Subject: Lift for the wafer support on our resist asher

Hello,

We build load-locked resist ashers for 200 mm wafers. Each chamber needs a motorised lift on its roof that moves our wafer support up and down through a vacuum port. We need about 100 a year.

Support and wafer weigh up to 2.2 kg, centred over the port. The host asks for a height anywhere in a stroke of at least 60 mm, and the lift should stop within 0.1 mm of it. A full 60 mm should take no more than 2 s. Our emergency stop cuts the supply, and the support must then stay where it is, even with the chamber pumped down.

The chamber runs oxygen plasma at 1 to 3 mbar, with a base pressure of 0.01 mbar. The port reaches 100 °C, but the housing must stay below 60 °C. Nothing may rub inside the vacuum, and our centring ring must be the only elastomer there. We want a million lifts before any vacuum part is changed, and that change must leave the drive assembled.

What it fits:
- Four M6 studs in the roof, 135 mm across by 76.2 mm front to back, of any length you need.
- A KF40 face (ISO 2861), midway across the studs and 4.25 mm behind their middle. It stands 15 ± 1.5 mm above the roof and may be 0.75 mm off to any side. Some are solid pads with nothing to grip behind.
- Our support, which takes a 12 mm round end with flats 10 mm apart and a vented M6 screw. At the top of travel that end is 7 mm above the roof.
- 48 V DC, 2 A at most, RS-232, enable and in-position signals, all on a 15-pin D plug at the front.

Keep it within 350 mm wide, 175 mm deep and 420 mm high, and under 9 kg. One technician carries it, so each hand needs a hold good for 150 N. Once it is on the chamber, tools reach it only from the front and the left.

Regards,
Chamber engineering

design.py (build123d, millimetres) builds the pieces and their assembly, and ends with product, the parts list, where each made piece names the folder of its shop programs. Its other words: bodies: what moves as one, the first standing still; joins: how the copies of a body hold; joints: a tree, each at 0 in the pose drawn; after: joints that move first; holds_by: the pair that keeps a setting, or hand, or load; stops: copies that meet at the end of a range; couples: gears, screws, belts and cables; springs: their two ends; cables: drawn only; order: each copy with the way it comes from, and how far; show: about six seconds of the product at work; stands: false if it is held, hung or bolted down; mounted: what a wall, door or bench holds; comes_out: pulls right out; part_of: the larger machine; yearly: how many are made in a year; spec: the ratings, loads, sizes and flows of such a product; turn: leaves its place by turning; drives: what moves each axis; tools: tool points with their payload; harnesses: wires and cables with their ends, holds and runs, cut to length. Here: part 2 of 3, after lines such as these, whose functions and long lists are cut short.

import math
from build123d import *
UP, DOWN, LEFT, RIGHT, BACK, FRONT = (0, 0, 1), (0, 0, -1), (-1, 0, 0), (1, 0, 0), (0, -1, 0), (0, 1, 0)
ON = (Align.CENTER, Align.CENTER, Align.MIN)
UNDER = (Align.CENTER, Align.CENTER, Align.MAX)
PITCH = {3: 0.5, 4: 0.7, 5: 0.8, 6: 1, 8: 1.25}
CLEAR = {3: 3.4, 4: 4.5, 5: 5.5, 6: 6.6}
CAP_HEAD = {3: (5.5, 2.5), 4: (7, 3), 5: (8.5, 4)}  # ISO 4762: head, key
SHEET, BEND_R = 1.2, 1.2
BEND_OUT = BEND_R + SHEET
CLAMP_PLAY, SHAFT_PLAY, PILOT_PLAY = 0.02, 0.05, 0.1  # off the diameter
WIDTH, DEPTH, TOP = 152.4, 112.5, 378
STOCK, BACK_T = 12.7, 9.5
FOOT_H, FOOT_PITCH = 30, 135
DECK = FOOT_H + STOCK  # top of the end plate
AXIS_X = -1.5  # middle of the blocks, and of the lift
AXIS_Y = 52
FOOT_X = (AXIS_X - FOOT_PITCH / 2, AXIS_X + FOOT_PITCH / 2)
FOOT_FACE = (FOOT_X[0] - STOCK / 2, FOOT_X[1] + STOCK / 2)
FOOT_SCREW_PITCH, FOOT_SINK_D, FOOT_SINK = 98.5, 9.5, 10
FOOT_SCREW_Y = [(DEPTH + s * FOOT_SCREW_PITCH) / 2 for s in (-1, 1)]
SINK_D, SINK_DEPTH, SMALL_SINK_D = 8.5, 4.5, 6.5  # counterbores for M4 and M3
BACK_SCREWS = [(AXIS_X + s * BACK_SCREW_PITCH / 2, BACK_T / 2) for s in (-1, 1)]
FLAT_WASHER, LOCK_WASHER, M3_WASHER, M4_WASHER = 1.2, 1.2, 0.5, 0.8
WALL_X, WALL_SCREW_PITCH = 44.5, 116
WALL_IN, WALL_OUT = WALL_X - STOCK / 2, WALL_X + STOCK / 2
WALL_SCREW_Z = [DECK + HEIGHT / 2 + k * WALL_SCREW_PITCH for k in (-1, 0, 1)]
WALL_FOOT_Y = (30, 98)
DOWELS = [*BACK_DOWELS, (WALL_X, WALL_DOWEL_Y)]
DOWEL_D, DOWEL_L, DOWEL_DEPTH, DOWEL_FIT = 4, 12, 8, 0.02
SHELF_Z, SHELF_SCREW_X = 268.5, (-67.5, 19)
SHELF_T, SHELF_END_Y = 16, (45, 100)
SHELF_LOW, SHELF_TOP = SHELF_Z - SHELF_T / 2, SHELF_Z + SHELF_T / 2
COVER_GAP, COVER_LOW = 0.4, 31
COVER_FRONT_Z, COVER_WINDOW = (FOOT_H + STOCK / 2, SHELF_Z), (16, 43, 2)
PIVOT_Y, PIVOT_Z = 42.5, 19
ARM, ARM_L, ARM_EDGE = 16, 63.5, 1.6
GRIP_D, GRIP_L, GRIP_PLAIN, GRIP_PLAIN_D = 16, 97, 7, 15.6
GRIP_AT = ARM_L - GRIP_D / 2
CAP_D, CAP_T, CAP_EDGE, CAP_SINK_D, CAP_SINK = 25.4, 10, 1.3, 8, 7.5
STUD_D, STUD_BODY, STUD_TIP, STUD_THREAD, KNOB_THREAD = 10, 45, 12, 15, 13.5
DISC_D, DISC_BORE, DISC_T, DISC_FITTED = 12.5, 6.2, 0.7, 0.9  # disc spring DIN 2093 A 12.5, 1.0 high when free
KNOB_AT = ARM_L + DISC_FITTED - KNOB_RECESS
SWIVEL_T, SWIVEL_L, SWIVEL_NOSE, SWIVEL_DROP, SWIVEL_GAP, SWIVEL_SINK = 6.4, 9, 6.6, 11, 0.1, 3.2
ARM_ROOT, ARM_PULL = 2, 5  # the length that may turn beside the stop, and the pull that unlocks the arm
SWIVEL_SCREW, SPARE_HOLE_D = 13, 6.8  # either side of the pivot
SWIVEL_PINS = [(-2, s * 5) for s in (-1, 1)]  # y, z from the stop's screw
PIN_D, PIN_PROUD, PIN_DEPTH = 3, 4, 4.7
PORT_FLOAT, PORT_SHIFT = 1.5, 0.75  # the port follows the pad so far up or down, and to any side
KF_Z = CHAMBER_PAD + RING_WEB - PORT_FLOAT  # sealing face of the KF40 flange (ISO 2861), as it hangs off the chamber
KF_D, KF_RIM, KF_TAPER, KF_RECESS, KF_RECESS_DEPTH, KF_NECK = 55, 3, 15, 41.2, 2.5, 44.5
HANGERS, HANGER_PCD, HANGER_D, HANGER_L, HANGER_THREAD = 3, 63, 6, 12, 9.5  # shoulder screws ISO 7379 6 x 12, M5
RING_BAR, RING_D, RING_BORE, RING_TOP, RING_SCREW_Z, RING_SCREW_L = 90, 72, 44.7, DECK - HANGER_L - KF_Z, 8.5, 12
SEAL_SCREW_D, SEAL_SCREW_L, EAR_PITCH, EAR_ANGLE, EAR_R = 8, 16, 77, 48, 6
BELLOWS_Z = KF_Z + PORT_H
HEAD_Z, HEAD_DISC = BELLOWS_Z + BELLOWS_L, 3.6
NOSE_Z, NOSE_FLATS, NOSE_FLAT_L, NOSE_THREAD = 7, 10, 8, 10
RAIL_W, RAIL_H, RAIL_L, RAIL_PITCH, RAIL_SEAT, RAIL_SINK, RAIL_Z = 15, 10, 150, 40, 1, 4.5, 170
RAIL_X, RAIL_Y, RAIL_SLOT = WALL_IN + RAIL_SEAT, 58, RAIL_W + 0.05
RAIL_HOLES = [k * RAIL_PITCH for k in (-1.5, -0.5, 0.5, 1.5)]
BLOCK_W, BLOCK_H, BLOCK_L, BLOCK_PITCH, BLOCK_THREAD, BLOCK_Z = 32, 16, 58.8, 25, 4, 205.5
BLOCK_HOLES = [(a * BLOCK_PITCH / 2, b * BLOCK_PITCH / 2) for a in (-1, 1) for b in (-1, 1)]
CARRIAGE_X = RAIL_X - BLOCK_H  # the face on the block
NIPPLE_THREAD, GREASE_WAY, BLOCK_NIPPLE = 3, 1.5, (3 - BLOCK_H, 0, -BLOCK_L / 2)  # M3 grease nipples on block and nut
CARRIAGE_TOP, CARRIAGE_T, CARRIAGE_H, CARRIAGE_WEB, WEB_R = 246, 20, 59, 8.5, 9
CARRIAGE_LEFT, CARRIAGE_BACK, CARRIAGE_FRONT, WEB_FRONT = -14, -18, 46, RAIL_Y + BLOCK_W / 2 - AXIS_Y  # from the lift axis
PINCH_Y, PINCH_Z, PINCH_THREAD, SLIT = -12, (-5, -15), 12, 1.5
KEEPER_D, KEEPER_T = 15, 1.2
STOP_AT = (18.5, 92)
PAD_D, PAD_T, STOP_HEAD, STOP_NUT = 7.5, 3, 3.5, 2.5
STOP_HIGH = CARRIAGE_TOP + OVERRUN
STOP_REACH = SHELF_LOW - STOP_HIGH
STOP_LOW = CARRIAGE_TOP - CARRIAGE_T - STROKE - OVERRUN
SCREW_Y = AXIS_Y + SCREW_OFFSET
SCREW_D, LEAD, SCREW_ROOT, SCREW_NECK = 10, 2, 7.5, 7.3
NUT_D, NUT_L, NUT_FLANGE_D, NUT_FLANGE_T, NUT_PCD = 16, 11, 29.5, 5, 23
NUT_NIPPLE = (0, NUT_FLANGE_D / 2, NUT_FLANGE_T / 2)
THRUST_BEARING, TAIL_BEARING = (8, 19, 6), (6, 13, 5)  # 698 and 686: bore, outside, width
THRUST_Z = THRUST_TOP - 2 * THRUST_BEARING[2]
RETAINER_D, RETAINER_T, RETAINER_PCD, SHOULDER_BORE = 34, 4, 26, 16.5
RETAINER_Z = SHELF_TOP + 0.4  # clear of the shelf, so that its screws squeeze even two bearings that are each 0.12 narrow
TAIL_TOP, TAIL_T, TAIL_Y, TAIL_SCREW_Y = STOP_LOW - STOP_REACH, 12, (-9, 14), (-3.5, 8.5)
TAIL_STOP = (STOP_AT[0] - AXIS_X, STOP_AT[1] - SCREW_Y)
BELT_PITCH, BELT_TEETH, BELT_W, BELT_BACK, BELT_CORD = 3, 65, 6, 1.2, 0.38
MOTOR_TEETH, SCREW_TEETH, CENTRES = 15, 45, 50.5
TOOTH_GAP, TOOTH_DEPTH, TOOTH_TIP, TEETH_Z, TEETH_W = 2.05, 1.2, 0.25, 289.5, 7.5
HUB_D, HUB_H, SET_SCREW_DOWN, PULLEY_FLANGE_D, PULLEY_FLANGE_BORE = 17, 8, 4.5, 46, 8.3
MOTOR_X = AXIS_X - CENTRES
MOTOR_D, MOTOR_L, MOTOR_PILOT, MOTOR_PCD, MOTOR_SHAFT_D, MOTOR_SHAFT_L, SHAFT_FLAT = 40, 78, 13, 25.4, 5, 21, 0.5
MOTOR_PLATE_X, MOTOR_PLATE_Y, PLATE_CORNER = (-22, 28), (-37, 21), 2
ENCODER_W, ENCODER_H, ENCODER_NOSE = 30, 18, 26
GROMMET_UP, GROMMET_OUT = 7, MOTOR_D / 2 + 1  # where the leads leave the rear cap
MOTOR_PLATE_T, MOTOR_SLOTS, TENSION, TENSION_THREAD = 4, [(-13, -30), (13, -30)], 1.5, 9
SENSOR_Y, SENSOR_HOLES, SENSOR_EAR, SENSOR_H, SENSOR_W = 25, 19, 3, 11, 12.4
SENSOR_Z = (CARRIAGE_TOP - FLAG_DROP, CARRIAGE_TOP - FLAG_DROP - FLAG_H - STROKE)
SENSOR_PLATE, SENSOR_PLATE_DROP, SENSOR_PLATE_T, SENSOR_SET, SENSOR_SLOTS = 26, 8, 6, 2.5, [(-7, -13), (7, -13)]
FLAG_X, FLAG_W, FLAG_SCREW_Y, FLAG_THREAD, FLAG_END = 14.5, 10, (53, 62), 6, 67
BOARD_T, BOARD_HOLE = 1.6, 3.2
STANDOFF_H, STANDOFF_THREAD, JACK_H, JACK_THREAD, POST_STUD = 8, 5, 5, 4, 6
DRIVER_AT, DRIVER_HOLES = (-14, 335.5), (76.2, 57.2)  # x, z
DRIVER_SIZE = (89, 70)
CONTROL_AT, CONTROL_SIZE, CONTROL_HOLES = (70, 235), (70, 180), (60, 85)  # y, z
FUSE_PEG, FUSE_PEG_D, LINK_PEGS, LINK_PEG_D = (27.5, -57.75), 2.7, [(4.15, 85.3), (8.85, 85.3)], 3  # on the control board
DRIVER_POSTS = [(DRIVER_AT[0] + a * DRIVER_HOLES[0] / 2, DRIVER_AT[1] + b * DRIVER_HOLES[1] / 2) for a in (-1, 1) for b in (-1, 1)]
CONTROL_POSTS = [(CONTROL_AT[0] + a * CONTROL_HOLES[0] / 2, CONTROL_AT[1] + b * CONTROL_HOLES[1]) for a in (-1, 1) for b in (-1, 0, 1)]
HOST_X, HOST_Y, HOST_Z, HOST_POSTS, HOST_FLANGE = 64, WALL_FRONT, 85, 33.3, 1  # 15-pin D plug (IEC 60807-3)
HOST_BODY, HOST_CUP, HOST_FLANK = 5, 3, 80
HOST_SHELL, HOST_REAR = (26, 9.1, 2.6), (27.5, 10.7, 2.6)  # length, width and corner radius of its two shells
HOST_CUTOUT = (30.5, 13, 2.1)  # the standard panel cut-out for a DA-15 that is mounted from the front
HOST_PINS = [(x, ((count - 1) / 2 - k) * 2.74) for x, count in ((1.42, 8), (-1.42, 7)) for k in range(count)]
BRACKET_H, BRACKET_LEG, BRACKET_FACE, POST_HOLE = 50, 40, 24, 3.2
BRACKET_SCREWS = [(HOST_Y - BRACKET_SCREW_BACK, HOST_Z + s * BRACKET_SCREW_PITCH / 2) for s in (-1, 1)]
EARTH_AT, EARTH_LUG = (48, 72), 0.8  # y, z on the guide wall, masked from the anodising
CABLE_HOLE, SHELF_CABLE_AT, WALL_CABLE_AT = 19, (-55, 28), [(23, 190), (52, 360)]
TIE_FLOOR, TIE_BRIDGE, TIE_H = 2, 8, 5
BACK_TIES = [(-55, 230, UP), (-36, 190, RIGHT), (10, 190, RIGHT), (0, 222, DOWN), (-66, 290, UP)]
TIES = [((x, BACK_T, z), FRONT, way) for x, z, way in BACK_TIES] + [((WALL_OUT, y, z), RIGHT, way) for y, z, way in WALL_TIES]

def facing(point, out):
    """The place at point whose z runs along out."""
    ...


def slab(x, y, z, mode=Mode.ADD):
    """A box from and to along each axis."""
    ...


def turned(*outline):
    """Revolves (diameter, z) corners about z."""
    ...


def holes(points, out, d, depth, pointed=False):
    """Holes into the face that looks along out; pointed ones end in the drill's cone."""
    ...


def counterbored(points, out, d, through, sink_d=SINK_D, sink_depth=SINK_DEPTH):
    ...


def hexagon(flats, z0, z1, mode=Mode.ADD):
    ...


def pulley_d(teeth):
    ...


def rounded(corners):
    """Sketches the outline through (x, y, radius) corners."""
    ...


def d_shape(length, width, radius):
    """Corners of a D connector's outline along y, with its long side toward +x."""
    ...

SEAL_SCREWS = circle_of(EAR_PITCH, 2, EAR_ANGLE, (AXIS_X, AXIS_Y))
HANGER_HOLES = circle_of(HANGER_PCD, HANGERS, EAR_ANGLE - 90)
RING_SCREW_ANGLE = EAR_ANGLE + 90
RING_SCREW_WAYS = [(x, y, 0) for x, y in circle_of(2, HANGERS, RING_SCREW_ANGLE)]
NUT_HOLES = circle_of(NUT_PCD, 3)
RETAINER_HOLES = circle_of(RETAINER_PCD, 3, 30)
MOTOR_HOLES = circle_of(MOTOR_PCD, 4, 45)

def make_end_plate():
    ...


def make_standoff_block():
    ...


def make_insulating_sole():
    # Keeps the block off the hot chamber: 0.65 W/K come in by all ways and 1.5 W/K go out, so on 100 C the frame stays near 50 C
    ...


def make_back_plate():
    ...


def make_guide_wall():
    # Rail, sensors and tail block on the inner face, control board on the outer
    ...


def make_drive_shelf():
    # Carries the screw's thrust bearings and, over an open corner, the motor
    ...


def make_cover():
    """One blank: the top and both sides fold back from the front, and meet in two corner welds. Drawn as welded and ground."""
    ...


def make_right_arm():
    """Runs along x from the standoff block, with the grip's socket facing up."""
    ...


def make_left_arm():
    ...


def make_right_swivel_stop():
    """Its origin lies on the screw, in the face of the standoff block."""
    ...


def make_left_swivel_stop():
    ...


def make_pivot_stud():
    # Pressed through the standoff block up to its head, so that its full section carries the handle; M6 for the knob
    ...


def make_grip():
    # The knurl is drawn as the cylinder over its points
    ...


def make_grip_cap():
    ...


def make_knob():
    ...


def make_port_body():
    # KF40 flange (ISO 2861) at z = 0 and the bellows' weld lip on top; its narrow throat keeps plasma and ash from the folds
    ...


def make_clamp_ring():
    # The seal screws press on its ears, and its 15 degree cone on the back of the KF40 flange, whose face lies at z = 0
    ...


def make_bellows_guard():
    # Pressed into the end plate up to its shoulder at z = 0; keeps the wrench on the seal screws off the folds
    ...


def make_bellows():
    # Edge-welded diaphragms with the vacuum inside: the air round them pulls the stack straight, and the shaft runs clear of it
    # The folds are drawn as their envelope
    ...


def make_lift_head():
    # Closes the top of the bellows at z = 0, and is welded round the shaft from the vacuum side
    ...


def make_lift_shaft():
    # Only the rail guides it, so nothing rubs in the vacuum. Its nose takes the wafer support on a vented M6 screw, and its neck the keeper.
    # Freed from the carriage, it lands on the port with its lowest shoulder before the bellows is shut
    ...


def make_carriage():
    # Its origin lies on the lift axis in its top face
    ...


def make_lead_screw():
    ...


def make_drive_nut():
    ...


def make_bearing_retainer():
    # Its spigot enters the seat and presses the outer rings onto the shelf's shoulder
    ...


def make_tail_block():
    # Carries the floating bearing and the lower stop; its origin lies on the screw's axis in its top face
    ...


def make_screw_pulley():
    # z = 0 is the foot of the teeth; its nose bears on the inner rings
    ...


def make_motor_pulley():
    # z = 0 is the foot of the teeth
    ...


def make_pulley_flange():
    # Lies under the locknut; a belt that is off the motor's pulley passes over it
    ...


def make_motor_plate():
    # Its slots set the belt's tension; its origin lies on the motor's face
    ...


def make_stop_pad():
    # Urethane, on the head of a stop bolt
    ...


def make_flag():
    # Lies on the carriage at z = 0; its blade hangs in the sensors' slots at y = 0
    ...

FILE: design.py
def make_sensor_plate():
    # Is set along z on the guide wall at x = 0; the beam lies at z = 0
    with BuildPart() as plate:
        with BuildSketch(Plane.YZ):
            with Locations((0, -SENSOR_PLATE_DROP)):
                RectangleRounded(SENSOR_PLATE, SENSOR_PLATE, PLATE_CORNER)
            with GridLocations(SENSOR_HOLES, 0, 2, 1):
                Circle(3 / 2, mode=Mode.SUBTRACT)
            with Locations(*SENSOR_SLOTS):
                SlotCenterToCenter(2 * SENSOR_SET, CLEAR[3], rotation=90, mode=Mode.SUBTRACT)
        extrude(amount=-SENSOR_PLATE_T)
    return plate.part


def make_connector_bracket():
    # Its origin lies on the outer corner of the bend, level with the connector
    x = HOST_X - WALL_OUT
    with BuildPart() as bracket:
        with BuildSketch() as plan:
            Polygon((0, 0), (0, -BRACKET_LEG), (SHEET, -BRACKET_LEG), (SHEET, -SHEET), (BRACKET_FACE, -SHEET), (BRACKET_FACE, 0), align=None)
            fillet(plan.vertices().sort_by_distance((0, 0))[0], BEND_OUT)
            fillet(plan.vertices().sort_by_distance((SHEET, -SHEET))[0], BEND_R)
        extrude(amount=BRACKET_H / 2, both=True)
        with BuildSketch(Plane.XZ):
            with Locations((x, 0)):
                add(rounded(d_shape(*HOST_CUTOUT)))
                SlotCenterToCenter(HOST_POSTS, POST_HOLE, rotation=90)
        extrude(amount=SHEET, mode=Mode.SUBTRACT)
        holes([(SHEET, y - HOST_Y, z - HOST_Z) for y, z in BRACKET_SCREWS], RIGHT, CLEAR[3], SHEET)
    return bracket.part


def bare_board(size, pitch, rows):
    with BuildPart() as board:
        with BuildSketch():
            Rectangle(*size)
            with GridLocations(*pitch, 2, rows):
                Circle(BOARD_HOLE / 2, mode=Mode.SUBTRACT)
        extrude(amount=BOARD_T)
    return board.part


def make_driver_board():
    return bare_board(DRIVER_SIZE, DRIVER_HOLES, 2)


def make_control_board():
    # With holes for the pegs of the fuse holder and the driver's header
    blank = bare_board(CONTROL_SIZE, CONTROL_HOLES, 3)
    with BuildPart() as board:
        add(blank)
        holes([(*FUSE_PEG, BOARD_T)], UP, FUSE_PEG_D, BOARD_T)
        holes([(x, y, BOARD_T) for x, y in LINK_PEGS], UP, LINK_PEG_D, BOARD_T)
    return board.part


# ---------------------------------------------------------------- bought parts

def make_ring(bore, outside, height):
    with BuildPart() as ring:
        Cylinder(outside / 2, height, align=ON)
        Hole(bore / 2)
    return ring.part


def make_inner_ring(bore, outside, width):
    return make_ring(bore, bore + 0.32 * (outside - bore), width)


def make_outer_ring(bore, outside, width):
    """With its balls and shields."""
    return make_ring(bore + 0.32 * (outside - bore) + 0.1, outside, width)


def make_cap_screw(d, length):
    head, key = CAP_HEAD[d]
    with BuildPart() as screw:
        turned((0, -length), (0.76 * d, -length), (d, 0.12 * d - length), (d, 0), (head, 0), (head, 0.9 * d), (0.9 * head, d), (0, d))
        hexagon(key, 0.45 * d, d, Mode.SUBTRACT)
    return screw.part


def make_button_screw():
    """ISO 7380 M4x8."""
    with BuildPart() as screw:
        with BuildSketch(Plane.XZ):
            with BuildLine():
                Polyline((1.55, 2.2), (0, 2.2), (0, -8), (1.55, -8), (2, -7.5), (2, 0), (3.8, 0), (3.8, 0.33))
                RadiusArc((1.55, 2.2), (3.8, 0.33), 5)
            make_face()
        revolve(axis=Axis.Z)
        hexagon(2.5, 0.9, 2.2, Mode.SUBTRACT)
    return screw.part


def make_set_screw(d, length, socket=2):
    """ISO 4026."""
    with BuildPart() as screw:
        turned((0, -length), (0.76 * d, -length), (d, 0.12 * d - length), (d, 0), (0, 0))
        hexagon(d / 2, -socket, 0, Mode.SUBTRACT)
    return screw.part


def make_port_hanger():
    """ISO 7379 6 x 12."""
    end = -HANGER_L - HANGER_THREAD
    with BuildPart() as screw:
        turned((0, end), (4, end), (5, end + 0.5), (5, -HANGER_L), (HANGER_D, -HANGER_L), (HANGER_D, 0), (10, 0), (10, 4), (9, 4.5), (0, 4.5))
        hexagon(3, 2, 4.5, Mode.SUBTRACT)
    return screw.part


def make_disc_spring():
    """As the knob presses it, with 280 N."""
    with BuildPart() as disc:
        turned((DISC_D, 0), (DISC_D, DISC_T), (DISC_BORE, DISC_FITTED), (DISC_BORE, DISC_FITTED - DISC_T))
    return disc.part


def make_stop_bolt():
    """ISO 4017 M5x16."""
    with BuildPart() as bolt:
        hexagon(8, 0, STOP_HEAD)
        Cylinder(2.5, 16, align=UNDER)
    return bolt.part


def make_nut(d, flats, height):
    with BuildPart() as nut:
        hexagon(flats, 0, height)
        Hole(d / 2)
    return nut.part


def make_locknut():
    """ISO 7040 M8x1, with a nylon insert."""
    with BuildPart() as nut:
        hexagon(13, 0, 6.8)
        turned((0, 6.8), (12.2, 6.8), (12.2, 8.3), (10.4, 9.2), (0, 9.2))
        Hole(4)
    return nut.part


def make_standoff(height, depth):
    """Hexagon, M3 male below and female above."""
    with BuildPart() as post:
        hexagon(5, 0, height)
        Cylinder(1.5, POST_STUD, align=UNDER)
        holes([(0, 0, height)], UP, 3, depth)
    return post.part


def make_dowel(d):
    with BuildPart() as dowel:
        Cylinder(d / 2, DOWEL_L, align=ON)
        chamfer(dowel.edges().filter_by(GeomType.CIRCLE), 0.4)
    return dowel.part


def make_guide_rail():
    """Lies on x = 0 and runs along z."""
    with BuildPart() as rail:
        with BuildSketch():
            Rectangle(RAIL_H, RAIL_W, align=(Align.MAX, Align.CENTER))
            with Locations(*[(2.8 - RAIL_H, s * RAIL_W / 2) for s in (-1, 1)]):
                Circle(1.2, mode=Mode.SUBTRACT)
        extrude(amount=RAIL_L / 2, both=True)
        counterbored([(-RAIL_H, 0, z) for z in RAIL_HOLES], LEFT, 3, RAIL_H, 6, RAIL_SINK)
    return rail.part


def make_guide_block():
    """Its rows of balls are two beads in the rail's grooves."""
    with BuildPart() as block:
        with BuildSketch():
            with Locations((-4, 0)):
                Rectangle(BLOCK_H - 4, BLOCK_W, align=(Align.MAX, Align.CENTER))
            Rectangle(RAIL_H + 0.5, RAIL_W + 0.06, align=(Align.MAX, Align.CENTER), mode=Mode.SUBTRACT)
            with Locations(*[(2.8 - RAIL_H, s * RAIL_W / 2) for s in (-1, 1)]):
                Circle(1.17)
        extrude(amount=BLOCK_L / 2, both=True)
        # The end caps with their wipers stand back from the face
        with Locations(*[(-BLOCK_H, 0, s * BLOCK_L / 2) for s in (-1, 1)]):
            Box(1, BLOCK_W, 15.4, mode=Mode.SUBTRACT)
        holes([(-BLOCK_H, y, z) for y, z in BLOCK_HOLES], LEFT, 3, BLOCK_THREAD)
        holes([BLOCK_NIPPLE], DOWN, 3, NIPPLE_THREAD + 1)
    return block.part


def make_grease_nipple():
    """M3, with a ball head."""
    with BuildPart() as nipple:
        turned((0, -NIPPLE_THREAD), (3, -NIPPLE_THREAD), (3, 2), (2.4, 2.6), (3.4, 3.4), (3.4, 3.9), (2.2, 5), (0, 5))
        hexagon(4, 0, 2)
    return nipple.part


def make_motor_case():
    """Hangs from its face at z = 0."""
    with BuildPart() as case:
        turned((0, -MOTOR_L), (MOTOR_D - 3, -MOTOR_L), (MOTOR_D - 1, 1 - MOTOR_L), (MOTOR_D - 1, 14 - MOTOR_L), (MOTOR_D, 14 - MOTOR_L), (MOTOR_D, -5),
               (MOTOR_D - 1, -5), (MOTOR_D - 1, 0), (MOTOR_PILOT - 0.05, 0), (MOTOR_PILOT - 0.05, 2.5), (0, 2.5))
        holes([(0, 0, 2.5)], UP, MOTOR_SHAFT_D + 0.05, 22.5)
        holes([(x, y, 0) for x, y in MOTOR_HOLES], UP, 3, 7)
        with Locations(facing((0, -GROMMET_OUT, GROMMET_UP - MOTOR_L), BACK)):
            Cylinder(3.5, 3, align=UNDER)
    return case.part


def make_motor_shaft():
    with BuildPart() as shaft:
        d = MOTOR_SHAFT_D - 0.02
        turned((0, -20), (d, -20), (d, MOTOR_SHAFT_L - 0.4), (d - 0.8, MOTOR_SHAFT_L), (0, MOTOR_SHAFT_L))
        slab((-d, d), (MOTOR_SHAFT_D / 2 - SHAFT_FLAT, d), (5, MOTOR_SHAFT_L), Mode.SUBTRACT)
    return shaft.part


def make_encoder():
    """Hangs from the motor's rear face; its five-pin socket looks toward the back plate."""
    with BuildPart() as encoder:
        with BuildSketch():
            Circle(ENCODER_W / 2)
            Rectangle(ENCODER_W, ENCODER_NOSE, align=(Align.CENTER, Align.MAX))
        extrude(amount=-ENCODER_H)
        slab((-6.8, 6.8), (-ENCODER_NOSE, 6 - ENCODER_NOSE), (-ENCODER_H / 2 - 3, 3 - ENCODER_H / 2), Mode.SUBTRACT)
    return encoder.part


def make_belt():
    """Its origin lies on the screw's axis."""
    big, small = pulley_d(SCREW_TEETH) / 2, pulley_d(MOTOR_TEETH) / 2
    leave = 90 + math.degrees(math.asin((big - small) / CENTRES))

    def loop(grow):
        a, b = (Vector(big + grow, 0).rotate(Axis.Z, s * leave) for s in (1, -1))
        c, d = (Vector(-CENTRES, 0) + Vector(small + grow, 0).rotate(Axis.Z, s * leave) for s in (1, -1))
        with BuildLine() as line:
            CenterArc((0, 0), big + grow, 0, leave)
            Line(a, c)
            ThreePointArc(c, (-CENTRES - small - grow, 0), d)
            Line(d, b)
            CenterArc((0, 0), big + grow, -leave, leave)
        return line.wire()

    cord, inside, outside = loop(BELT_CORD), loop(0), loop(BELT_BACK)
    steps = [k / BELT_TEETH for k in range(BELT_TEETH)]
    with BuildPart() as belt:
        with BuildSketch():
            add(Face(outside, [inside]))
            with Locations(*[cord @ s + (cord % s).rotate(Axis.Z, 90) * (BELT_CORD + 0.25) for s in steps]):
                Circle(TOOTH_GAP / 2 - 0.15)
        extrude(amount=BELT_W)
    return belt.part


def make_sensor():
    """Slotted optical switch on x = 0; the flag passes along z."""
    with BuildPart() as sensor:
        with BuildSketch(Plane.YZ):
            SlotOverall(25, 6.4)
            with GridLocations(SENSOR_HOLES, 0, 2, 1):
                Circle(3.2 / 2, mode=Mode.SUBTRACT)
        extrude(amount=-SENSOR_EAR)
        slab((-SENSOR_H, 0), (-SENSOR_W / 2, SENSOR_W / 2), (-3.2, 3.2))
        slab((-SENSOR_H, -SENSOR_EAR), (-1.6, 1.6), (-3.2, 3.2), Mode.SUBTRACT)
    return sensor.part


def make_host_connector():
    """15-pin D plug: its flange lies on z = 0, the rows run along y."""
    with BuildPart() as plug:
        with BuildSketch():
            RectangleRounded(12.5, 39.2, 1)
            with GridLocations(0, HOST_POSTS, 1, 2):
                Circle(3.1 / 2, mode=Mode.SUBTRACT)
        extrude(amount=HOST_FLANGE)
        extrude(rounded(d_shape(*HOST_REAR)), -HOST_BODY)
        with Locations(*[(x, y, -HOST_BODY) for x, y in HOST_PINS]):
            Cylinder(0.8, HOST_CUP, align=UNDER)
        with BuildSketch(Plane.XY.offset(HOST_FLANGE)):
            add(rounded(d_shape(*HOST_SHELL)))
            offset(amount=-0.4, mode=Mode.SUBTRACT)
            with Locations(*HOST_PINS):
                Circle(0.5)
        extrude(amount=6)
    return plug.part


def make_cable_bush():
    """Its collar lies on z = 0, and four fingers catch behind the plate."""
    body, catch = CABLE_HOLE - PILOT_PLAY, -STOCK - 0.2
    with BuildPart() as bush:
        turned((16, catch - 2), (body - 1, catch - 2), (body + 1, catch), (body, catch), (body, 0), (21.5, 0), (21.5, 1.5), (18, 1.5), (16, 0.5))
        with Locations((0, 0, -2)), PolarLocations(0, 2, angular_range=180):
            Box(2 * body, 4, 2 * STOCK, align=UNDER, mode=Mode.SUBTRACT)
    return bush.part


def make_tie_mount():
    """A foot for the screw, and beside it a bridge that the tie passes under along y."""
    with BuildPart() as mount:
        slab((-4, TIE_BRIDGE + 4), (-4, 4), (0, TIE_FLOOR))
        slab((TIE_BRIDGE - 4, TIE_BRIDGE + 4), (-2, 2), (0, TIE_H))
        slab((TIE_BRIDGE - 2, TIE_BRIDGE + 2), (-2, 2), (TIE_FLOOR, 3.6), Mode.SUBTRACT)
        holes([(0, 0, TIE_FLOOR)], UP, 3.2, TIE_FLOOR)
    return mount.part


if __name__ == "__main__":
    m3x6, m3x8, m3x10, m3x12 = (make_cap_screw(3, n) for n in (6, 8, 10, 12))
    m4x10, m4x12, m4x16, m4x25 = (make_cap_screw(4, n) for n in (10, 12, 16, 25))
    m5x12, m5x30 = make_cap_screw(5, 12), make_cap_screw(5, 30)
    button_screw, set_screw, stop_bolt = make_button_screw(), make_set_screw(3, 5), make_stop_bolt()
    hanger, ring_screw, disc_spring = make_port_hanger(), make_set_screw(4, RING_SCREW_L), make_disc_spring()
    seal_screw = make_set_screw(SEAL_SCREW_D, SEAL_SCREW_L, 5)
    dowel, pin = make_dowel(DOWEL_D), make_dowel(PIN_D)
    m3_washer, m4_washer = make_ring(3.2, 7, M3_WASHER), make_ring(4.3, 9, M4_WASHER)
    flat_washer, lock_washer = make_ring(4.3, 7.4, FLAT_WASHER), make_ring(4.1, 6.8, LOCK_WASHER)
    m3_nut, stop_nut, locknut = make_nut(3, 5.5, 2.4), make_nut(5, 8, STOP_NUT), make_locknut()
    block, sole, stud = make_standoff_block(), make_insulating_sole(), make_pivot_stud()
    grip, cap, knob = make_grip(), make_grip_cap(), make_knob()
    thrust_inner, thrust_outer = make_inner_ring(*THRUST_BEARING), make_outer_ring(*THRUST_BEARING)
    pad, sensor, sensor_plate, nipple = make_stop_pad(), make_sensor(), make_sensor_plate(), make_grease_nipple()
    standoff, jack_post = make_standoff(STANDOFF_H, STANDOFF_THREAD), make_standoff(JACK_H, JACK_THREAD)
    cable_bush, tie_mount = make_cable_bush(), make_tie_mount()

    sides = list(zip(FOOT_FACE, (LEFT, RIGHT)))
    left_arm = Location((FOOT_FACE[0], PIVOT_Y, PIVOT_Z))
    right_arm = Location((FOOT_FACE[1], PIVOT_Y, PIVOT_Z), (-90, 0, 0))
    grips = [left_arm * Pos(-GRIP_AT, 0, ARM / 2), right_arm * Pos(GRIP_AT, 0, ARM / 2)]
    stops = [facing((*STOP_AT, STOP_HIGH), DOWN), facing((*STOP_AT, STOP_LOW), UP)]
    driver_posts = [facing((x, BACK_T, z), FRONT) for x, z in DRIVER_POSTS]
    control_posts = [facing((WALL_OUT, y, z), RIGHT) for y, z in CONTROL_POSTS]
    sensor_slots = [facing((WALL_IN - SENSOR_PLATE_T, SENSOR_Y + y, at + z), LEFT) for at in SENSOR_Z for y, z in SENSOR_SLOTS]
    sensor_ears = [facing((WALL_IN - SENSOR_PLATE_T - SENSOR_EAR, SENSOR_Y + s * SENSOR_HOLES / 2, z), LEFT) for z in SENSOR_Z for s in (-1, 1)]
    motor_slots = [Location((MOTOR_X + x, SCREW_Y + y, SHELF_TOP + MOTOR_PLATE_T)) for x, y in MOTOR_SLOTS]
    host = facing((HOST_X, HOST_Y, HOST_Z), FRONT)
    ties = [Plane(at, x_dir=way, z_dir=out).location for at, out, way in TIES]

    assembly = Compound(children=[
        Location((0, 0, FOOT_H)) * make_end_plate(),  # End plate-1
        *[Location((x, 0, 0)) * block for x in FOOT_X],  # Standoff block
        *[Location((x, DEPTH / 2, 0)) * sole for x in FOOT_X],  # Insulating sole
        *[facing((x, y, FOOT_SINK), DOWN) * m5x30 for x in FOOT_X for y in FOOT_SCREW_Y],  # Block screw
        *[Location((x, y, DECK - DOWEL_L / 2)) * dowel for x, y in DOWELS],  # Dowel
        Location((0, 0, DECK)) * make_back_plate(),  # Back plate-1
        *[facing((x, y, FOOT_H), DOWN) * flat_washer for x, y in BACK_SCREWS],  # Small washer
        *[facing((x, y, FOOT_H - FLAT_WASHER), DOWN) * lock_washer for x, y in BACK_SCREWS],  # Lock washer
        *[facing((x, y, FOOT_H - FLAT_WASHER - LOCK_WASHER), DOWN) * m4x25 for x, y in BACK_SCREWS],  # Back plate screw
        Location((WALL_X, 0, DECK)) * make_guide_wall(),  # Guide wall-1
        *[facing((WALL_X, SINK_DEPTH, z), BACK) * m4x16 for z in WALL_SCREW_Z],  # Wall screw
        *[facing((WALL_X, y, FOOT_H + SINK_DEPTH), DOWN) * m4x16 for y in WALL_FOOT_Y],  # Wall foot screw
        Location((0, 0, SHELF_LOW)) * make_drive_shelf(),  # Drive shelf-1
        *[facing((x, SINK_DEPTH, SHELF_Z), BACK) * m4x16 for x in SHELF_SCREW_X],  # Shelf screw
        *[facing((WALL_OUT - SINK_DEPTH, y, SHELF_Z), RIGHT) * m4x16 for y in SHELF_END_Y],  # Shelf end screw
        Location((0, 0, COVER_LOW)) * make_cover(),  # Cover-1
        *[facing((0, DEPTH + SHEET, z), FRONT) * button_screw for z in COVER_FRONT_Z],  # Cover screw

        *[facing((x, PIVOT_Y, PIVOT_Z), out) * stud for x, out in sides],  # Pivot stud
        *[facing((x, PIVOT_Y + SWIVEL_SCREW + y, PIVOT_Z + z), out) * Pos(0, 0, PIN_PROUD - DOWEL_L) * pin
          for x, out in sides for y, z in SWIVEL_PINS],  # Swivel stop pin
        Location((FOOT_FACE[0], PIVOT_Y + SWIVEL_SCREW, PIVOT_Z)) * make_left_swivel_stop(),  # Left swivel stop-1
        Location((FOOT_FACE[1], PIVOT_Y + SWIVEL_SCREW, PIVOT_Z)) * make_right_swivel_stop(),  # Right swivel stop-1
        *[facing((x + out[0] * (SWIVEL_T - SWIVEL_SINK), PIVOT_Y + SWIVEL_SCREW, PIVOT_Z), out) * m3x12 for x, out in sides],  # Swivel stop screw
        left_arm * make_left_arm(),  # Left arm-1
        right_arm * make_right_arm(),  # Right arm-1
        *[place * grip for place in grips],  # Grip
        *[place * Pos(0, 0, GRIP_L) * cap for place in grips],  # Grip cap
        *[place * Pos(0, 0, GRIP_L + CAP_T - CAP_SINK) * m4x10 for place in grips],  # Grip cap screw
        *[facing((x + out[0] * ARM_L, PIVOT_Y, PIVOT_Z), out) * disc_spring for x, out in sides],  # Disc spring
        *[facing((x + out[0] * KNOB_AT, PIVOT_Y, PIVOT_Z), out) * knob for x, out in sides],  # Knob

        Location((AXIS_X, AXIS_Y, KF_Z)) * make_port_body(),  # Port body-1
        Location((AXIS_X, AXIS_Y, KF_Z)) * make_clamp_ring(),  # Clamp ring-1
        *[Location((AXIS_X + x, AXIS_Y + y, DECK)) * hanger for x, y in HANGER_HOLES],  # Port hanger
        *[Location((AXIS_X, AXIS_Y, KF_Z)) * place * facing((RING_SCREW_L, 0, RING_SCREW_Z), RIGHT) * ring_screw
          for place in PolarLocations(KF_NECK / 2, HANGERS, RING_SCREW_ANGLE)],  # Port set screw
        *[Location((x, y, KF_Z + RING_TOP + SEAL_SCREW_L)) * seal_screw for x, y in SEAL_SCREWS],  # Seal screw
        Location((AXIS_X, AXIS_Y, DECK)) * make_bellows_guard(),  # Bellows guard-1
        Location((AXIS_X, AXIS_Y, BELLOWS_Z)) * make_bellows(),  # Bellows-1
        Location((AXIS_X, AXIS_Y, HEAD_Z)) * make_lift_head(),  # Lift head-1
        Location((AXIS_X, AXIS_Y, NOSE_Z)) * make_lift_shaft(),  # Lift shaft-1

        Location((RAIL_X, RAIL_Y, RAIL_Z)) * make_guide_rail(),  # Guide rail-1
        *[facing((RAIL_X - RAIL_H + RAIL_SINK, RAIL_Y, RAIL_Z + z), LEFT) * m3x12 for z in RAIL_HOLES],  # Rail screw
        Location((RAIL_X, RAIL_Y, BLOCK_Z)) * make_guide_block(),  # Guide block-1
        Location((RAIL_X, RAIL_Y, BLOCK_Z)) * facing(BLOCK_NIPPLE, DOWN) * nipple,  # Grease nipple-1
        Location((AXIS_X, AXIS_Y, CARRIAGE_TOP)) * make_carriage(),  # Carriage-1
        *[facing((CARRIAGE_X - CARRIAGE_WEB, RAIL_Y + y, BLOCK_Z + z), LEFT) * m3x12 for y, z in BLOCK_HOLES],  # Carriage screw
        *[facing((AXIS_X + CARRIAGE_LEFT, AXIS_Y + PINCH_Y, CARRIAGE_TOP + z), LEFT) * m4x25 for z in PINCH_Z],  # Pinch screw
        Location((AXIS_X, AXIS_Y, CARRIAGE_TOP)) * make_ring(5.3, KEEPER_D, KEEPER_T),  # Keeper washer-1
        Location((AXIS_X, AXIS_Y, CARRIAGE_TOP + KEEPER_T)) * m5x12,  # Keeper screw-1
        Location((FLAG_X, SENSOR_Y, CARRIAGE_TOP)) * make_flag(),  # Flag-1
        *[Location((FLAG_X, y, CARRIAGE_TOP + SHEET)) * m3x6 for y in FLAG_SCREW_Y],  # Flag screw
        *[place * Pos(0, 0, -PAD_T) * pad for place in stops],  # Stop pad
        *[place * Pos(0, 0, -PAD_T - STOP_HEAD) * stop_bolt for place in stops],  # Stop bolt
        *[place * Pos(0, 0, -STOP_REACH) * stop_nut for place in stops],  # Stop nut

        Location((AXIS_X, SCREW_Y, THRUST_Z)) * make_lead_screw(),  # Lead screw-1
        Location((AXIS_X, SCREW_Y, CARRIAGE_TOP)) * make_drive_nut(),  # Drive nut-1
        Location((AXIS_X, SCREW_Y, CARRIAGE_TOP)) * facing(NUT_NIPPLE, FRONT) * nipple,  # Grease nipple-2
        *[Location((AXIS_X + x, SCREW_Y + y, CARRIAGE_TOP + NUT_FLANGE_T)) * m3x12 for x, y in NUT_HOLES],  # Nut screw
        Location((AXIS_X, SCREW_Y, TAIL_TOP)) * make_tail_block(),  # Tail block-1
        *[facing((WALL_OUT - SINK_DEPTH, SCREW_Y + y, TAIL_TOP - TAIL_T / 2), RIGHT) * m4x16 for y in TAIL_SCREW_Y],  # Tail block screw
        Location((AXIS_X, SCREW_Y, TAIL_TOP - TAIL_BEARING[2])) * make_inner_ring(*TAIL_BEARING),  # Tail bearing inner-1
        Location((AXIS_X, SCREW_Y, TAIL_TOP - TAIL_BEARING[2])) * make_outer_ring(*TAIL_BEARING),  # Tail bearing outer-1
        *[Location((AXIS_X, SCREW_Y, THRUST_Z + k * THRUST_BEARING[2])) * thrust_inner for k in (0, 1)],  # Thrust bearing inner
        *[Location((AXIS_X, SCREW_Y, THRUST_Z + k * THRUST_BEARING[2])) * thrust_outer for k in (0, 1)],  # Thrust bearing outer
        Location((AXIS_X, SCREW_Y, RETAINER_Z)) * make_bearing_retainer(),  # Bearing retainer-1
        *[Location((AXIS_X + x, SCREW_Y + y, RETAINER_Z + RETAINER_T)) * m3x10 for x, y in RETAINER_HOLES],  # Retainer screw
        Location((AXIS_X, SCREW_Y, TEETH_Z)) * make_screw_pulley(),  # Screw pulley-1
        facing((AXIS_X, SCREW_Y + THRUST_BEARING[0] / 2 - SHAFT_FLAT + 5, TEETH_Z - SET_SCREW_DOWN), FRONT) * set_screw,  # Set screw-1
        Location((AXIS_X, SCREW_Y, TEETH_Z + TEETH_W)) * make_pulley_flange(),  # Pulley flange-1
        Location((AXIS_X, SCREW_Y, TEETH_Z + TEETH_W + SHEET)) * locknut,  # Locknut-1
        Location((AXIS_X, SCREW_Y, TEETH_Z + (TEETH_W - BELT_W) / 2)) * make_belt(),  # Belt-1
        Location((MOTOR_X, SCREW_Y, SHELF_TOP)) * make_motor_plate(),  # Motor plate-1
        *[place * m4_washer for place in motor_slots],  # Tension washer
        *[place * Pos(0, 0, M4_WASHER) * m4x12 for place in motor_slots],  # Tension screw
        Location((MOTOR_X, SCREW_Y, SHELF_TOP)) * make_motor_case(),  # Motor case-1
        Location((MOTOR_X, SCREW_Y, SHELF_TOP)) * make_motor_shaft(),  # Motor shaft-1
        Location((MOTOR_X, SCREW_Y, SHELF_TOP - MOTOR_L)) * make_encoder(),  # Encoder-1
        *[Location((MOTOR_X + x, SCREW_Y + y, SHELF_TOP + MOTOR_PLATE_T)) * m3x10 for x, y in MOTOR_HOLES],  # Motor screw
        Location((MOTOR_X, SCREW_Y, TEETH_Z)) * make_motor_pulley(),  # Motor pulley-1
        facing((MOTOR_X, SCREW_Y + MOTOR_SHAFT_D / 2 - SHAFT_FLAT + 5, TEETH_Z - SET_SCREW_DOWN), FRONT) * set_screw,  # Set screw-2

        *[Location((WALL_IN, SENSOR_Y, z)) * sensor_plate for z in SENSOR_Z],  # Sensor plate
        *[place * m3_washer for place in sensor_slots],  # Sensor plate washer
        *[place * Pos(0, 0, M3_WASHER) * m3x12 for place in sensor_slots],  # Sensor plate screw
        *[Location((WALL_IN - SENSOR_PLATE_T, SENSOR_Y, z)) * sensor for z in SENSOR_Z],  # Sensor
        *[place * m3x8 for place in sensor_ears],  # Sensor screw
        *[place * standoff for place in driver_posts],  # Driver standoff
        facing((DRIVER_AT[0], BACK_T + STANDOFF_H, DRIVER_AT[1]), FRONT) * Rot(0, 0, 180) * make_driver_board(),  # Driver board-1
        *[place * Pos(0, 0, STANDOFF_H + BOARD_T) * m3x6 for place in driver_posts],  # Driver board screw
        *[place * standoff for place in control_posts],  # Control standoff
        facing((WALL_OUT + STANDOFF_H, *CONTROL_AT), RIGHT) * make_control_board(),  # Control board-1
        *[place * Pos(0, 0, STANDOFF_H + BOARD_T) * m3x6 for place in control_posts],  # Control board screw
        Location((WALL_OUT, HOST_Y, HOST_Z)) * make_connector_bracket(),  # Connector bracket-1
        *[facing((WALL_OUT + SHEET, y, z), RIGHT) * m3x8 for y, z in BRACKET_SCREWS],  # Bracket screw
        host * make_host_connector(),  # Host connector-1
        *[host * Pos(0, s * HOST_POSTS / 2, HOST_FLANGE) * jack_post for s in (-1, 1)],  # Jack post
        *[facing((HOST_X, HOST_Y - SHEET, HOST_Z - s * HOST_POSTS / 2), BACK) * m3_nut for s in (-1, 1)],  # Jack nut
        facing((WALL_OUT + EARTH_LUG, *EARTH_AT), RIGHT) * m4_washer,  # Earth washer-1
        facing((WALL_OUT + EARTH_LUG + M4_WASHER, *EARTH_AT), RIGHT) * lock_washer,  # Lock washer-3
        facing((WALL_OUT + EARTH_LUG + M4_WASHER + LOCK_WASHER, *EARTH_AT), RIGHT) * m4x10,  # Earth screw-1
        Location((*SHELF_CABLE_AT, SHELF_TOP)) * cable_bush,  # Cable bush-1
        *[facing((WALL_IN, y, z), LEFT) * cable_bush for y, z in WALL_CABLE_AT],  # Cable bush
        *[place * tie_mount for place in ties],  # Tie mount
        *[place * Pos(0, 0, TIE_FLOOR) * m3x6 for place in ties],  # Tie mount screw
    ])


# ---------------------------------------------------------------- product

def made(material, finish, *names):
    return {name: {"folder": name.lower().replace(" ", "_"), "material": material, "finish": finish} for name in names}


def standard(part, *names):
    return {name: {"bought": part, "finish": "stainless steel"} for name in names}


def thread(male, d, start, end, pitch=None):
    return {"male": male, "d": d, "pitch": pitch or PITCH[d], "from": start, "to": end}


def post_threads(height, depth):
    return [thread(True, 3, (0, 0, 0), (0, 0, -POST_STUD)), thread(False, 3, (0, 0, height), (0, 0, height - depth))]


def copies(name, count):
    return [f"{name}-{k + 1}" for k in range(count)]


def put(names, way=None, travel=30):
    step = {"put": [names] if isinstance(names, str) else names}
    return {**step, "from": way, "travel": travel} if way else step


MOTOR = "brushed DC servo motor 48 V 25 W, 40 x 78, 0.06 N m at 3600 rpm, with 500-line encoder"
LIFT_LOAD = 111  # N, with the rated payload and the chamber pumped down
SEAL_LOAD = 1100  # N from each seal screw, greased, at 1.2 N m; 700 N from both close the O-ring onto the centring ring's web
SEAL_FREE, SEAL_OFF = (360 * rise / PITCH[SEAL_SCREW_D] for rise in (2 * PORT_FLOAT, HANGER_L + 1))
SEAL_JOINTS = ("front seal screw", "rear seal screw")
KNOB_FREE, KNOB_OFF = 360 * ARM_PULL / PITCH[6], 360 * (STUD_TIP / PITCH[6] + 1)

PIECES = {
    **made("aluminium 6061-T6", "aluminium", "End plate", "Standoff block", "Back plate", "Guide wall", "Drive shelf", "Left swivel stop",
           "Right swivel stop", "Left arm", "Right arm", "Grip", "Grip cap", "Knob", "Carriage", "Tail block", "Bearing retainer", "Screw pulley",
           "Motor pulley", "Motor plate", "Sensor plate", "Clamp ring", "Bellows guard"),
    **made("stainless steel 304", "stainless steel", "Cover", "Flag", "Pulley flange", "Connector bracket"),
    **made("stainless steel 303", "stainless steel", "Pivot stud", "Lead screw"),
    **made("stainless steel 316L", "stainless steel", "Port body", "Lift head", "Lift shaft"),
    **made("stainless steel 17-4PH", "stainless steel", "Bellows"),
    **made("bronze CuSn12", "bronze", "Drive nut"),
    **made("G10 laminate", "#b5b88a plastic", "Insulating sole"),
    **made("rubber PU", "black rubber", "Stop pad"),
    **made("FR4", "green plastic", "Driver board", "Control board"),
    **standard("ISO4762 M3x6", "Flag screw", "Driver board screw", "Control board screw", "Tie mount screw"),
    **standard("ISO4762 M3x8", "Sensor screw", "Bracket screw"),
    **standard("ISO4762 M3x10", "Retainer screw", "Motor screw"),
    **standard("ISO4762 M3x12", "Swivel stop screw", "Rail screw", "Carriage screw", "Nut screw", "Sensor plate screw"),
    **standard("ISO4762 M4x10", "Grip cap screw", "Earth screw"),
    **standard("ISO4762 M4x12", "Tension screw"),
    **standard("ISO4762 M4x16", "Wall screw", "Wall foot screw", "Shelf screw", "Shelf end screw", "Tail block screw"),
    **standard("ISO4762 M4x25", "Back plate screw", "Pinch screw"),
    **standard("ISO4762 M5x12", "Keeper screw"),
    **standard("ISO4762 M5x30", "Block screw"),
    **standard("ISO7380 M4x8", "Cover screw"),
    **standard("ISO4026 M3x5", "Set screw"),
    **standard("ISO4026 M4x12", "Port set screw"),
    **standard("ISO4026 M8x16", "Seal screw"),
    **standard("ISO4017 M5x16", "Stop bolt"),
    **standard("ISO4032 M3", "Jack nut"),
    **standard("ISO4035 M5", "Stop nut"),
    **standard("ISO7040 M8x1", "Locknut"),
    **standard("ISO7089 M3", "Sensor plate washer"),
    **standard("ISO7089 M4", "Tension washer", "Earth washer"),
    **standard("ISO2338 4x12", "Dowel"),
    **standard("BEARING 698", "Thrust bearing inner", "Thrust bearing outer"),
    **standard("BEARING 686", "Tail bearing inner", "Tail bearing outer"),
    "Swivel stop pin": {"bought": "hardened dowel pin ISO 8734 3 m6 x 12", "material": "stainless steel 420", "finish": "steel", "grams": 0.7},
    "Small washer": {"bought": "small flat washer 4.3 x 7.4 x 1.2", "material": "stainless steel 304", "finish": "stainless steel", "grams": 0.3},
    "Lock washer": {"bought": "high-collar lock washer for M4", "material": "stainless steel 304", "finish": "stainless steel", "grams": 0.2},
    "Keeper washer": {"bought": "large washer 5.3 x 15 x 1.2", "material": "stainless steel 304", "finish": "stainless steel", "grams": 1.5},
    "Disc spring": {"bought": "disc spring washer DIN 2093 A 12.5 x 6.2 x 0.7", "material": "stainless spring steel 301", "finish": "stainless steel", "grams": 0.5},
    "Port hanger": {"bought": "socket shoulder screw ISO 7379 6 x 12, M5", "material": "stainless steel 303", "finish": "stainless steel", "grams": 6.5,
                    "threads": [thread(True, 5, (0, 0, -HANGER_L), (0, 0, -HANGER_L - HANGER_THREAD))]},
    "Guide rail": {"bought": "miniature linear guide rail, size 15 x 150", "material": "stainless steel 440C", "finish": "steel", "grams": 160},
    "Guide block": {"bought": "miniature linear guide ball block, size 15 long, preloaded, with wipers", "material": "stainless steel 440C", "finish": "steel", "grams": 92,
                    "threads": [*[thread(False, 3, (-BLOCK_H, y, z), (BLOCK_THREAD - BLOCK_H, y, z)) for y, z in BLOCK_HOLES],
                                thread(False, 3, BLOCK_NIPPLE, Vector(BLOCK_NIPPLE) + (0, 0, NIPPLE_THREAD + 1))]},
    "Grease nipple": {"bought": "straight grease nipple M3", "material": "stainless steel 303", "finish": "stainless steel", "grams": 0.5,
                      "threads": [thread(True, 3, (0, 0, 0), (0, 0, -NIPPLE_THREAD))]},
    "Motor case": {"bought": MOTOR, "material": "steel", "finish": "black paint", "grams": 385,
                   "threads": [thread(False, 3, (x, y, 0), (x, y, -7)) for x, y in MOTOR_HOLES]},
    "Motor shaft": {"bought": MOTOR, "material": "steel", "finish": "steel", "grams": 6},
    "Encoder": {"bought": MOTOR, "material": "PBT-GF30", "finish": "black plastic", "grams": 20},
    "Belt": {"bought": "toothed belt 195-3M-6", "material": "rubber PU", "finish": "black rubber", "grams": 3},
    "Sensor": {"bought": "slotted optical sensor 5 V 20 mA, 3.2 gap, open collector, with three leads", "material": "PC", "finish": "black plastic", "grams": 2},
    **{name: {"bought": "hexagon standoff M3 x 8, male-female", "material": "brass C360", "finish": "nickel", "grams": 1.5,
              "threads": post_threads(STANDOFF_H, STANDOFF_THREAD)} for name in ("Driver standoff", "Control standoff")},
    "Host connector": {"bought": "D-sub 15 panel plug, solder cups, 5 A a pin", "material": "steel", "finish": "zinc steel", "grams": 9},
    "Jack post": {"bought": "D-sub jack post M3 x 5", "material": "brass C360", "finish": "nickel", "grams": 1,
                  "threads": post_threads(JACK_H, JACK_THREAD)},
    "Cable bush": {"bought": "snap-in nylon cable bush 19 x 16, for plates of 12.7", "material": "PA6", "finish": "black plastic", "grams": 1.5},
    "Tie mount": {"bought": "screw-on nylon cable tie mount M3", "material": "PA6", "finish": "white plastic", "grams": 0.4},
}
# Planned threads
PIECES["Drive shelf"]["threads"] = [thread(False, 5, (*STOP_AT, 0), (*STOP_AT, SHELF_T))]
PIECES["Tail block"]["threads"] = [thread(False, 5, (*TAIL_STOP, 0), (*TAIL_STOP, -TAIL_T))]
PIECES["Pivot stud"]["threads"] = [thread(True, 6, (0, 0, ARM_L + STUD_TIP - STUD_THREAD), (0, 0, ARM_L + STUD_TIP))]
PIECES["Knob"]["threads"] = [thread(False, 6, (0, 0, 0), (0, 0, KNOB_THREAD))]

# Threadlocker goes on the set screws, the port's hangers, the jack posts, and the screws of rail, carriage, keeper, nut, flag,
# retainer (0.6 N m), motor and swivel stops; all of them are on the air side.
# To mount it, take off the cover, back both seal screws off three turns, lower it over the chamber's four M6 studs with the port on its
# centring ring, and tighten their nuts on the end plate. Fold the handles, run the seal screws down onto the clamp ring, and tighten them
# by alternate quarter turns to 1.2 N m, one from the front and one from the left. They stay in the end plate.
# For a new bellows, run the carriage half down and undo the keeper, the pinch screws and the port's set screws:
# the cartridge draws out downward. Its set screws are tightened last, so that the bellows is never twisted.
ORDER = [
    # Base and back plate
    put("End plate-1"),
    put("Bellows guard-1", UP),
    put("Clamp ring-1", DOWN),
    put(copies("Port hanger", HANGERS), UP),
    *[step for n, inner, outer in ((1, RIGHT, LEFT), (2, LEFT, RIGHT)) for step in (
        {"group": f"block {n}", "steps": [
            put(f"Standoff block-{n}"),
            put(f"Pivot stud-{n}", inner, 100),
            put(copies("Swivel stop pin", 2 * n)[-2:], outer),
            put(f"Insulating sole-{n}", DOWN)]},
        put(f"@block {n}", DOWN))],
    put(copies("Block screw", 4), DOWN, 50),
    {"group": "back", "steps": [
        put("Back plate-1"),
        put(copies("Dowel", 2), DOWN)]},
    put("@back", UP),
    put(copies("Small washer", 2), DOWN, 40),
    put(copies("Lock washer", 2), DOWN, 40),
    put(copies("Back plate screw", 2), DOWN, 60),
    put(copies("Tie mount", 4), FRONT, 110),
    put(copies("Tie mount screw", 4), FRONT, 110),
    # The guide wall is fitted out on the bench
    {"group": "wall", "steps": [
        put("Guide wall-1"),
        put("Dowel-3", DOWN),
        put("Guide rail-1", LEFT),
        put(copies("Rail screw", 4), LEFT),
        put("Guide block-1", UP, 210),
        put("Grease nipple-1", DOWN),
        put("Cable bush-2", LEFT),
        put(copies("Sensor plate", 2), LEFT),
        put(copies("Sensor plate washer", 4), LEFT),
        put(copies("Sensor plate screw", 4), LEFT),
        put(copies("Sensor", 2), LEFT),
        put(copies("Sensor screw", 4), LEFT),
        put("Tail block-1", LEFT),
        put(copies("Tail block screw", 2), RIGHT),
        put("Stop nut-2", UP),
        put("Stop bolt-2", UP),
        put("Stop pad-2", UP),
        put(copies("Tie mount", len(TIES))[len(BACK_TIES):], RIGHT),
        put(copies("Tie mount screw", len(TIES))[len(BACK_TIES):], RIGHT)]},
    put("@wall", UP, 345),
    put(copies("Wall screw", 3), BACK),
    put(copies("Wall foot screw", 2), DOWN, 60),
    # The carriage's shoulder is held against the block's reference side while its screws are tightened
    put("Carriage-1", LEFT, 110),
    put(copies("Carriage screw", 4), LEFT, 100),
    put("Flag-1", UP, 160),
    put(copies("Flag screw", 2), UP),
    # Vacuum feedthrough: welded, cleaned and leak tested as one cartridge
    {"group": "cartridge", "steps": [
        put("Lift shaft-1"),
        put("Lift head-1", DOWN, 190),
        put("Bellows-1", DOWN, 190),
        put("Port body-1", DOWN, 40)]},
    put("@cartridge", DOWN, 260),
    put("Keeper washer-1", UP),
    put("Keeper screw-1", UP),
    put(copies("Pinch screw", 2), LEFT, 100),
    *[put(f"Port set screw-{k + 1}", way, 16) for k, way in enumerate(RING_SCREW_WAYS)],
    # Nut and tail block are only tightened once the thrust bearings are in and the stroke has been run
    {"group": "screw", "steps": [
        put("Lead screw-1"),
        {**put("Drive nut-1", DOWN, 124), "lead": LEAD, "at": [AXIS_X, SCREW_Y, CARRIAGE_TOP]},
        put(["Tail bearing inner-1", "Tail bearing outer-1"], DOWN)]},
    put("@screw", UP, 250),
    put(copies("Nut screw", 3), UP),
    put("Grease nipple-2", FRONT),
    # Shelf and thrust bearings
    {"group": "shelf", "steps": [
        put("Drive shelf-1"),
        put("Stop nut-1", DOWN),
        put("Stop bolt-1", DOWN),
        put("Stop pad-1", DOWN),
        put("Cable bush-1", UP)]},
    put("@shelf", UP, 140),
    put(copies("Shelf screw", 2), BACK),
    put(copies("Shelf end screw", 2), RIGHT),
    put(["Thrust bearing inner-1", "Thrust bearing outer-1"], UP, 60),
    put(["Thrust bearing inner-2", "Thrust bearing outer-2"], UP, 60),
    put("Bearing retainer-1", UP, 50),
    put(copies("Retainer screw", 3), UP),
    put("Screw pulley-1", UP, 50),
    put("Set screw-1", FRONT),  # snug on its flat, and tightened after the locknut
    # Motor and belt
    {"group": "motor", "steps": [
        put(["Motor case-1", "Motor shaft-1", "Encoder-1"]),
        put("Motor plate-1", UP),
        put(copies("Motor screw", 4), UP),
        put("Motor pulley-1", UP),
        put("Set screw-2", FRONT)]},
    put("@motor", FRONT, 70),
    put(copies("Tension washer", 2), UP),
    put(copies("Tension screw", 2), UP),
    put("Belt-1", UP),
    put("Pulley flange-1", UP),
    put("Locknut-1", UP),  # 4 N m by a crowfoot, against a 4 mm key in the lead screw: 1.9 kN on the inner rings
    # Boards and connector
    put("Cable bush-3", LEFT),
    put("Tie mount-5", FRONT),
    put("Tie mount screw-5", FRONT),
    put(copies("Driver standoff", 4), FRONT),
    put("Driver board-1", FRONT),
    put(copies("Driver board screw", 4), FRONT),
    put(copies("Control standoff", 6), RIGHT),
    put("Control board-1", RIGHT),
    put(copies("Control board screw", 6), RIGHT),
    {"group": "connector", "steps": [
        put("Connector bracket-1"),
        put("Host connector-1", FRONT),
        put(copies("Jack post", 2), FRONT),
        put(copies("Jack nut", 2), BACK)]},
    put("@connector", RIGHT),
    put(copies("Bracket screw", 2), RIGHT),
    put("Earth washer-1", RIGHT),
    put("Lock washer-3", RIGHT),
    put("Earth screw-1", RIGHT),
    # Seal screws, cover and handles
    {**put("Seal screw-1"), "path": [[0, 0, 20], [0, 50, 0]]},
    {**put("Seal screw-2"), "path": [[0, 0, 20], [-60, 0, 0]]},
    put("Cover-1", FRONT, 125),
    put(copies("Cover screw", 2), FRONT),
    *[step for n, side, out in ((1, "Left", LEFT), (2, "Right", RIGHT)) for step in (
        put(f"{side} swivel stop-1", out),
        put(f"Swivel stop screw-{n}", out),
        {"group": f"handle {n}", "steps": [
            put(f"{side} arm-1"),
            put(f"Grip-{n}", (UP, FRONT)[n - 1]),
            put(f"Grip cap-{n}", (UP, FRONT)[n - 1]),
            put(f"Grip cap screw-{n}", (UP, FRONT)[n - 1])]},
        put(f"@handle {n}", out, 80),
        put(f"Disc spring-{n}", out),
        put(f"Knob-{n}", out))],
]


def header(board, ref, **more):
    return {"board": f"{board} board-1", "ref": ref, **more}


def tie(number, bundle):
    """A cable tie round a bundle of that diameter, on the mount's bridge."""
    at, out, way = map(Vector, TIES[number - 1])
    return {"tie": f"Tie mount-{number}", "at": at + way * TIE_BRIDGE + out * (TIE_H + bundle / 2), "along": way}


def wires(start, end, size, amps, *cores):
    """Each core is a net, its pin at the start, its pin at the end, and a colour."""
    return [[net, f"{start}.{first}", f"{end}.{second}", f"{size} {colour}", amps] for net, first, second, colour in cores]


def sensor_leads(number):
    at = (WALL_IN - SENSOR_PLATE_T - SENSOR_H + 2, SENSOR_Y - SENSOR_W / 2, SENSOR_Z[number - 1])
    return {"on": f"Sensor-{number}", "by": "lead", "at": at, "out": BACK, "row": UP, "pitch": 1.27}


CUP_Y = HOST_Y - HOST_BODY - HOST_CUP
LOW_BUSH, HIGH_BUSH = ([(x, y, z) for x in (WALL_IN, WALL_OUT)] for y, z in WALL_CABLE_AT)
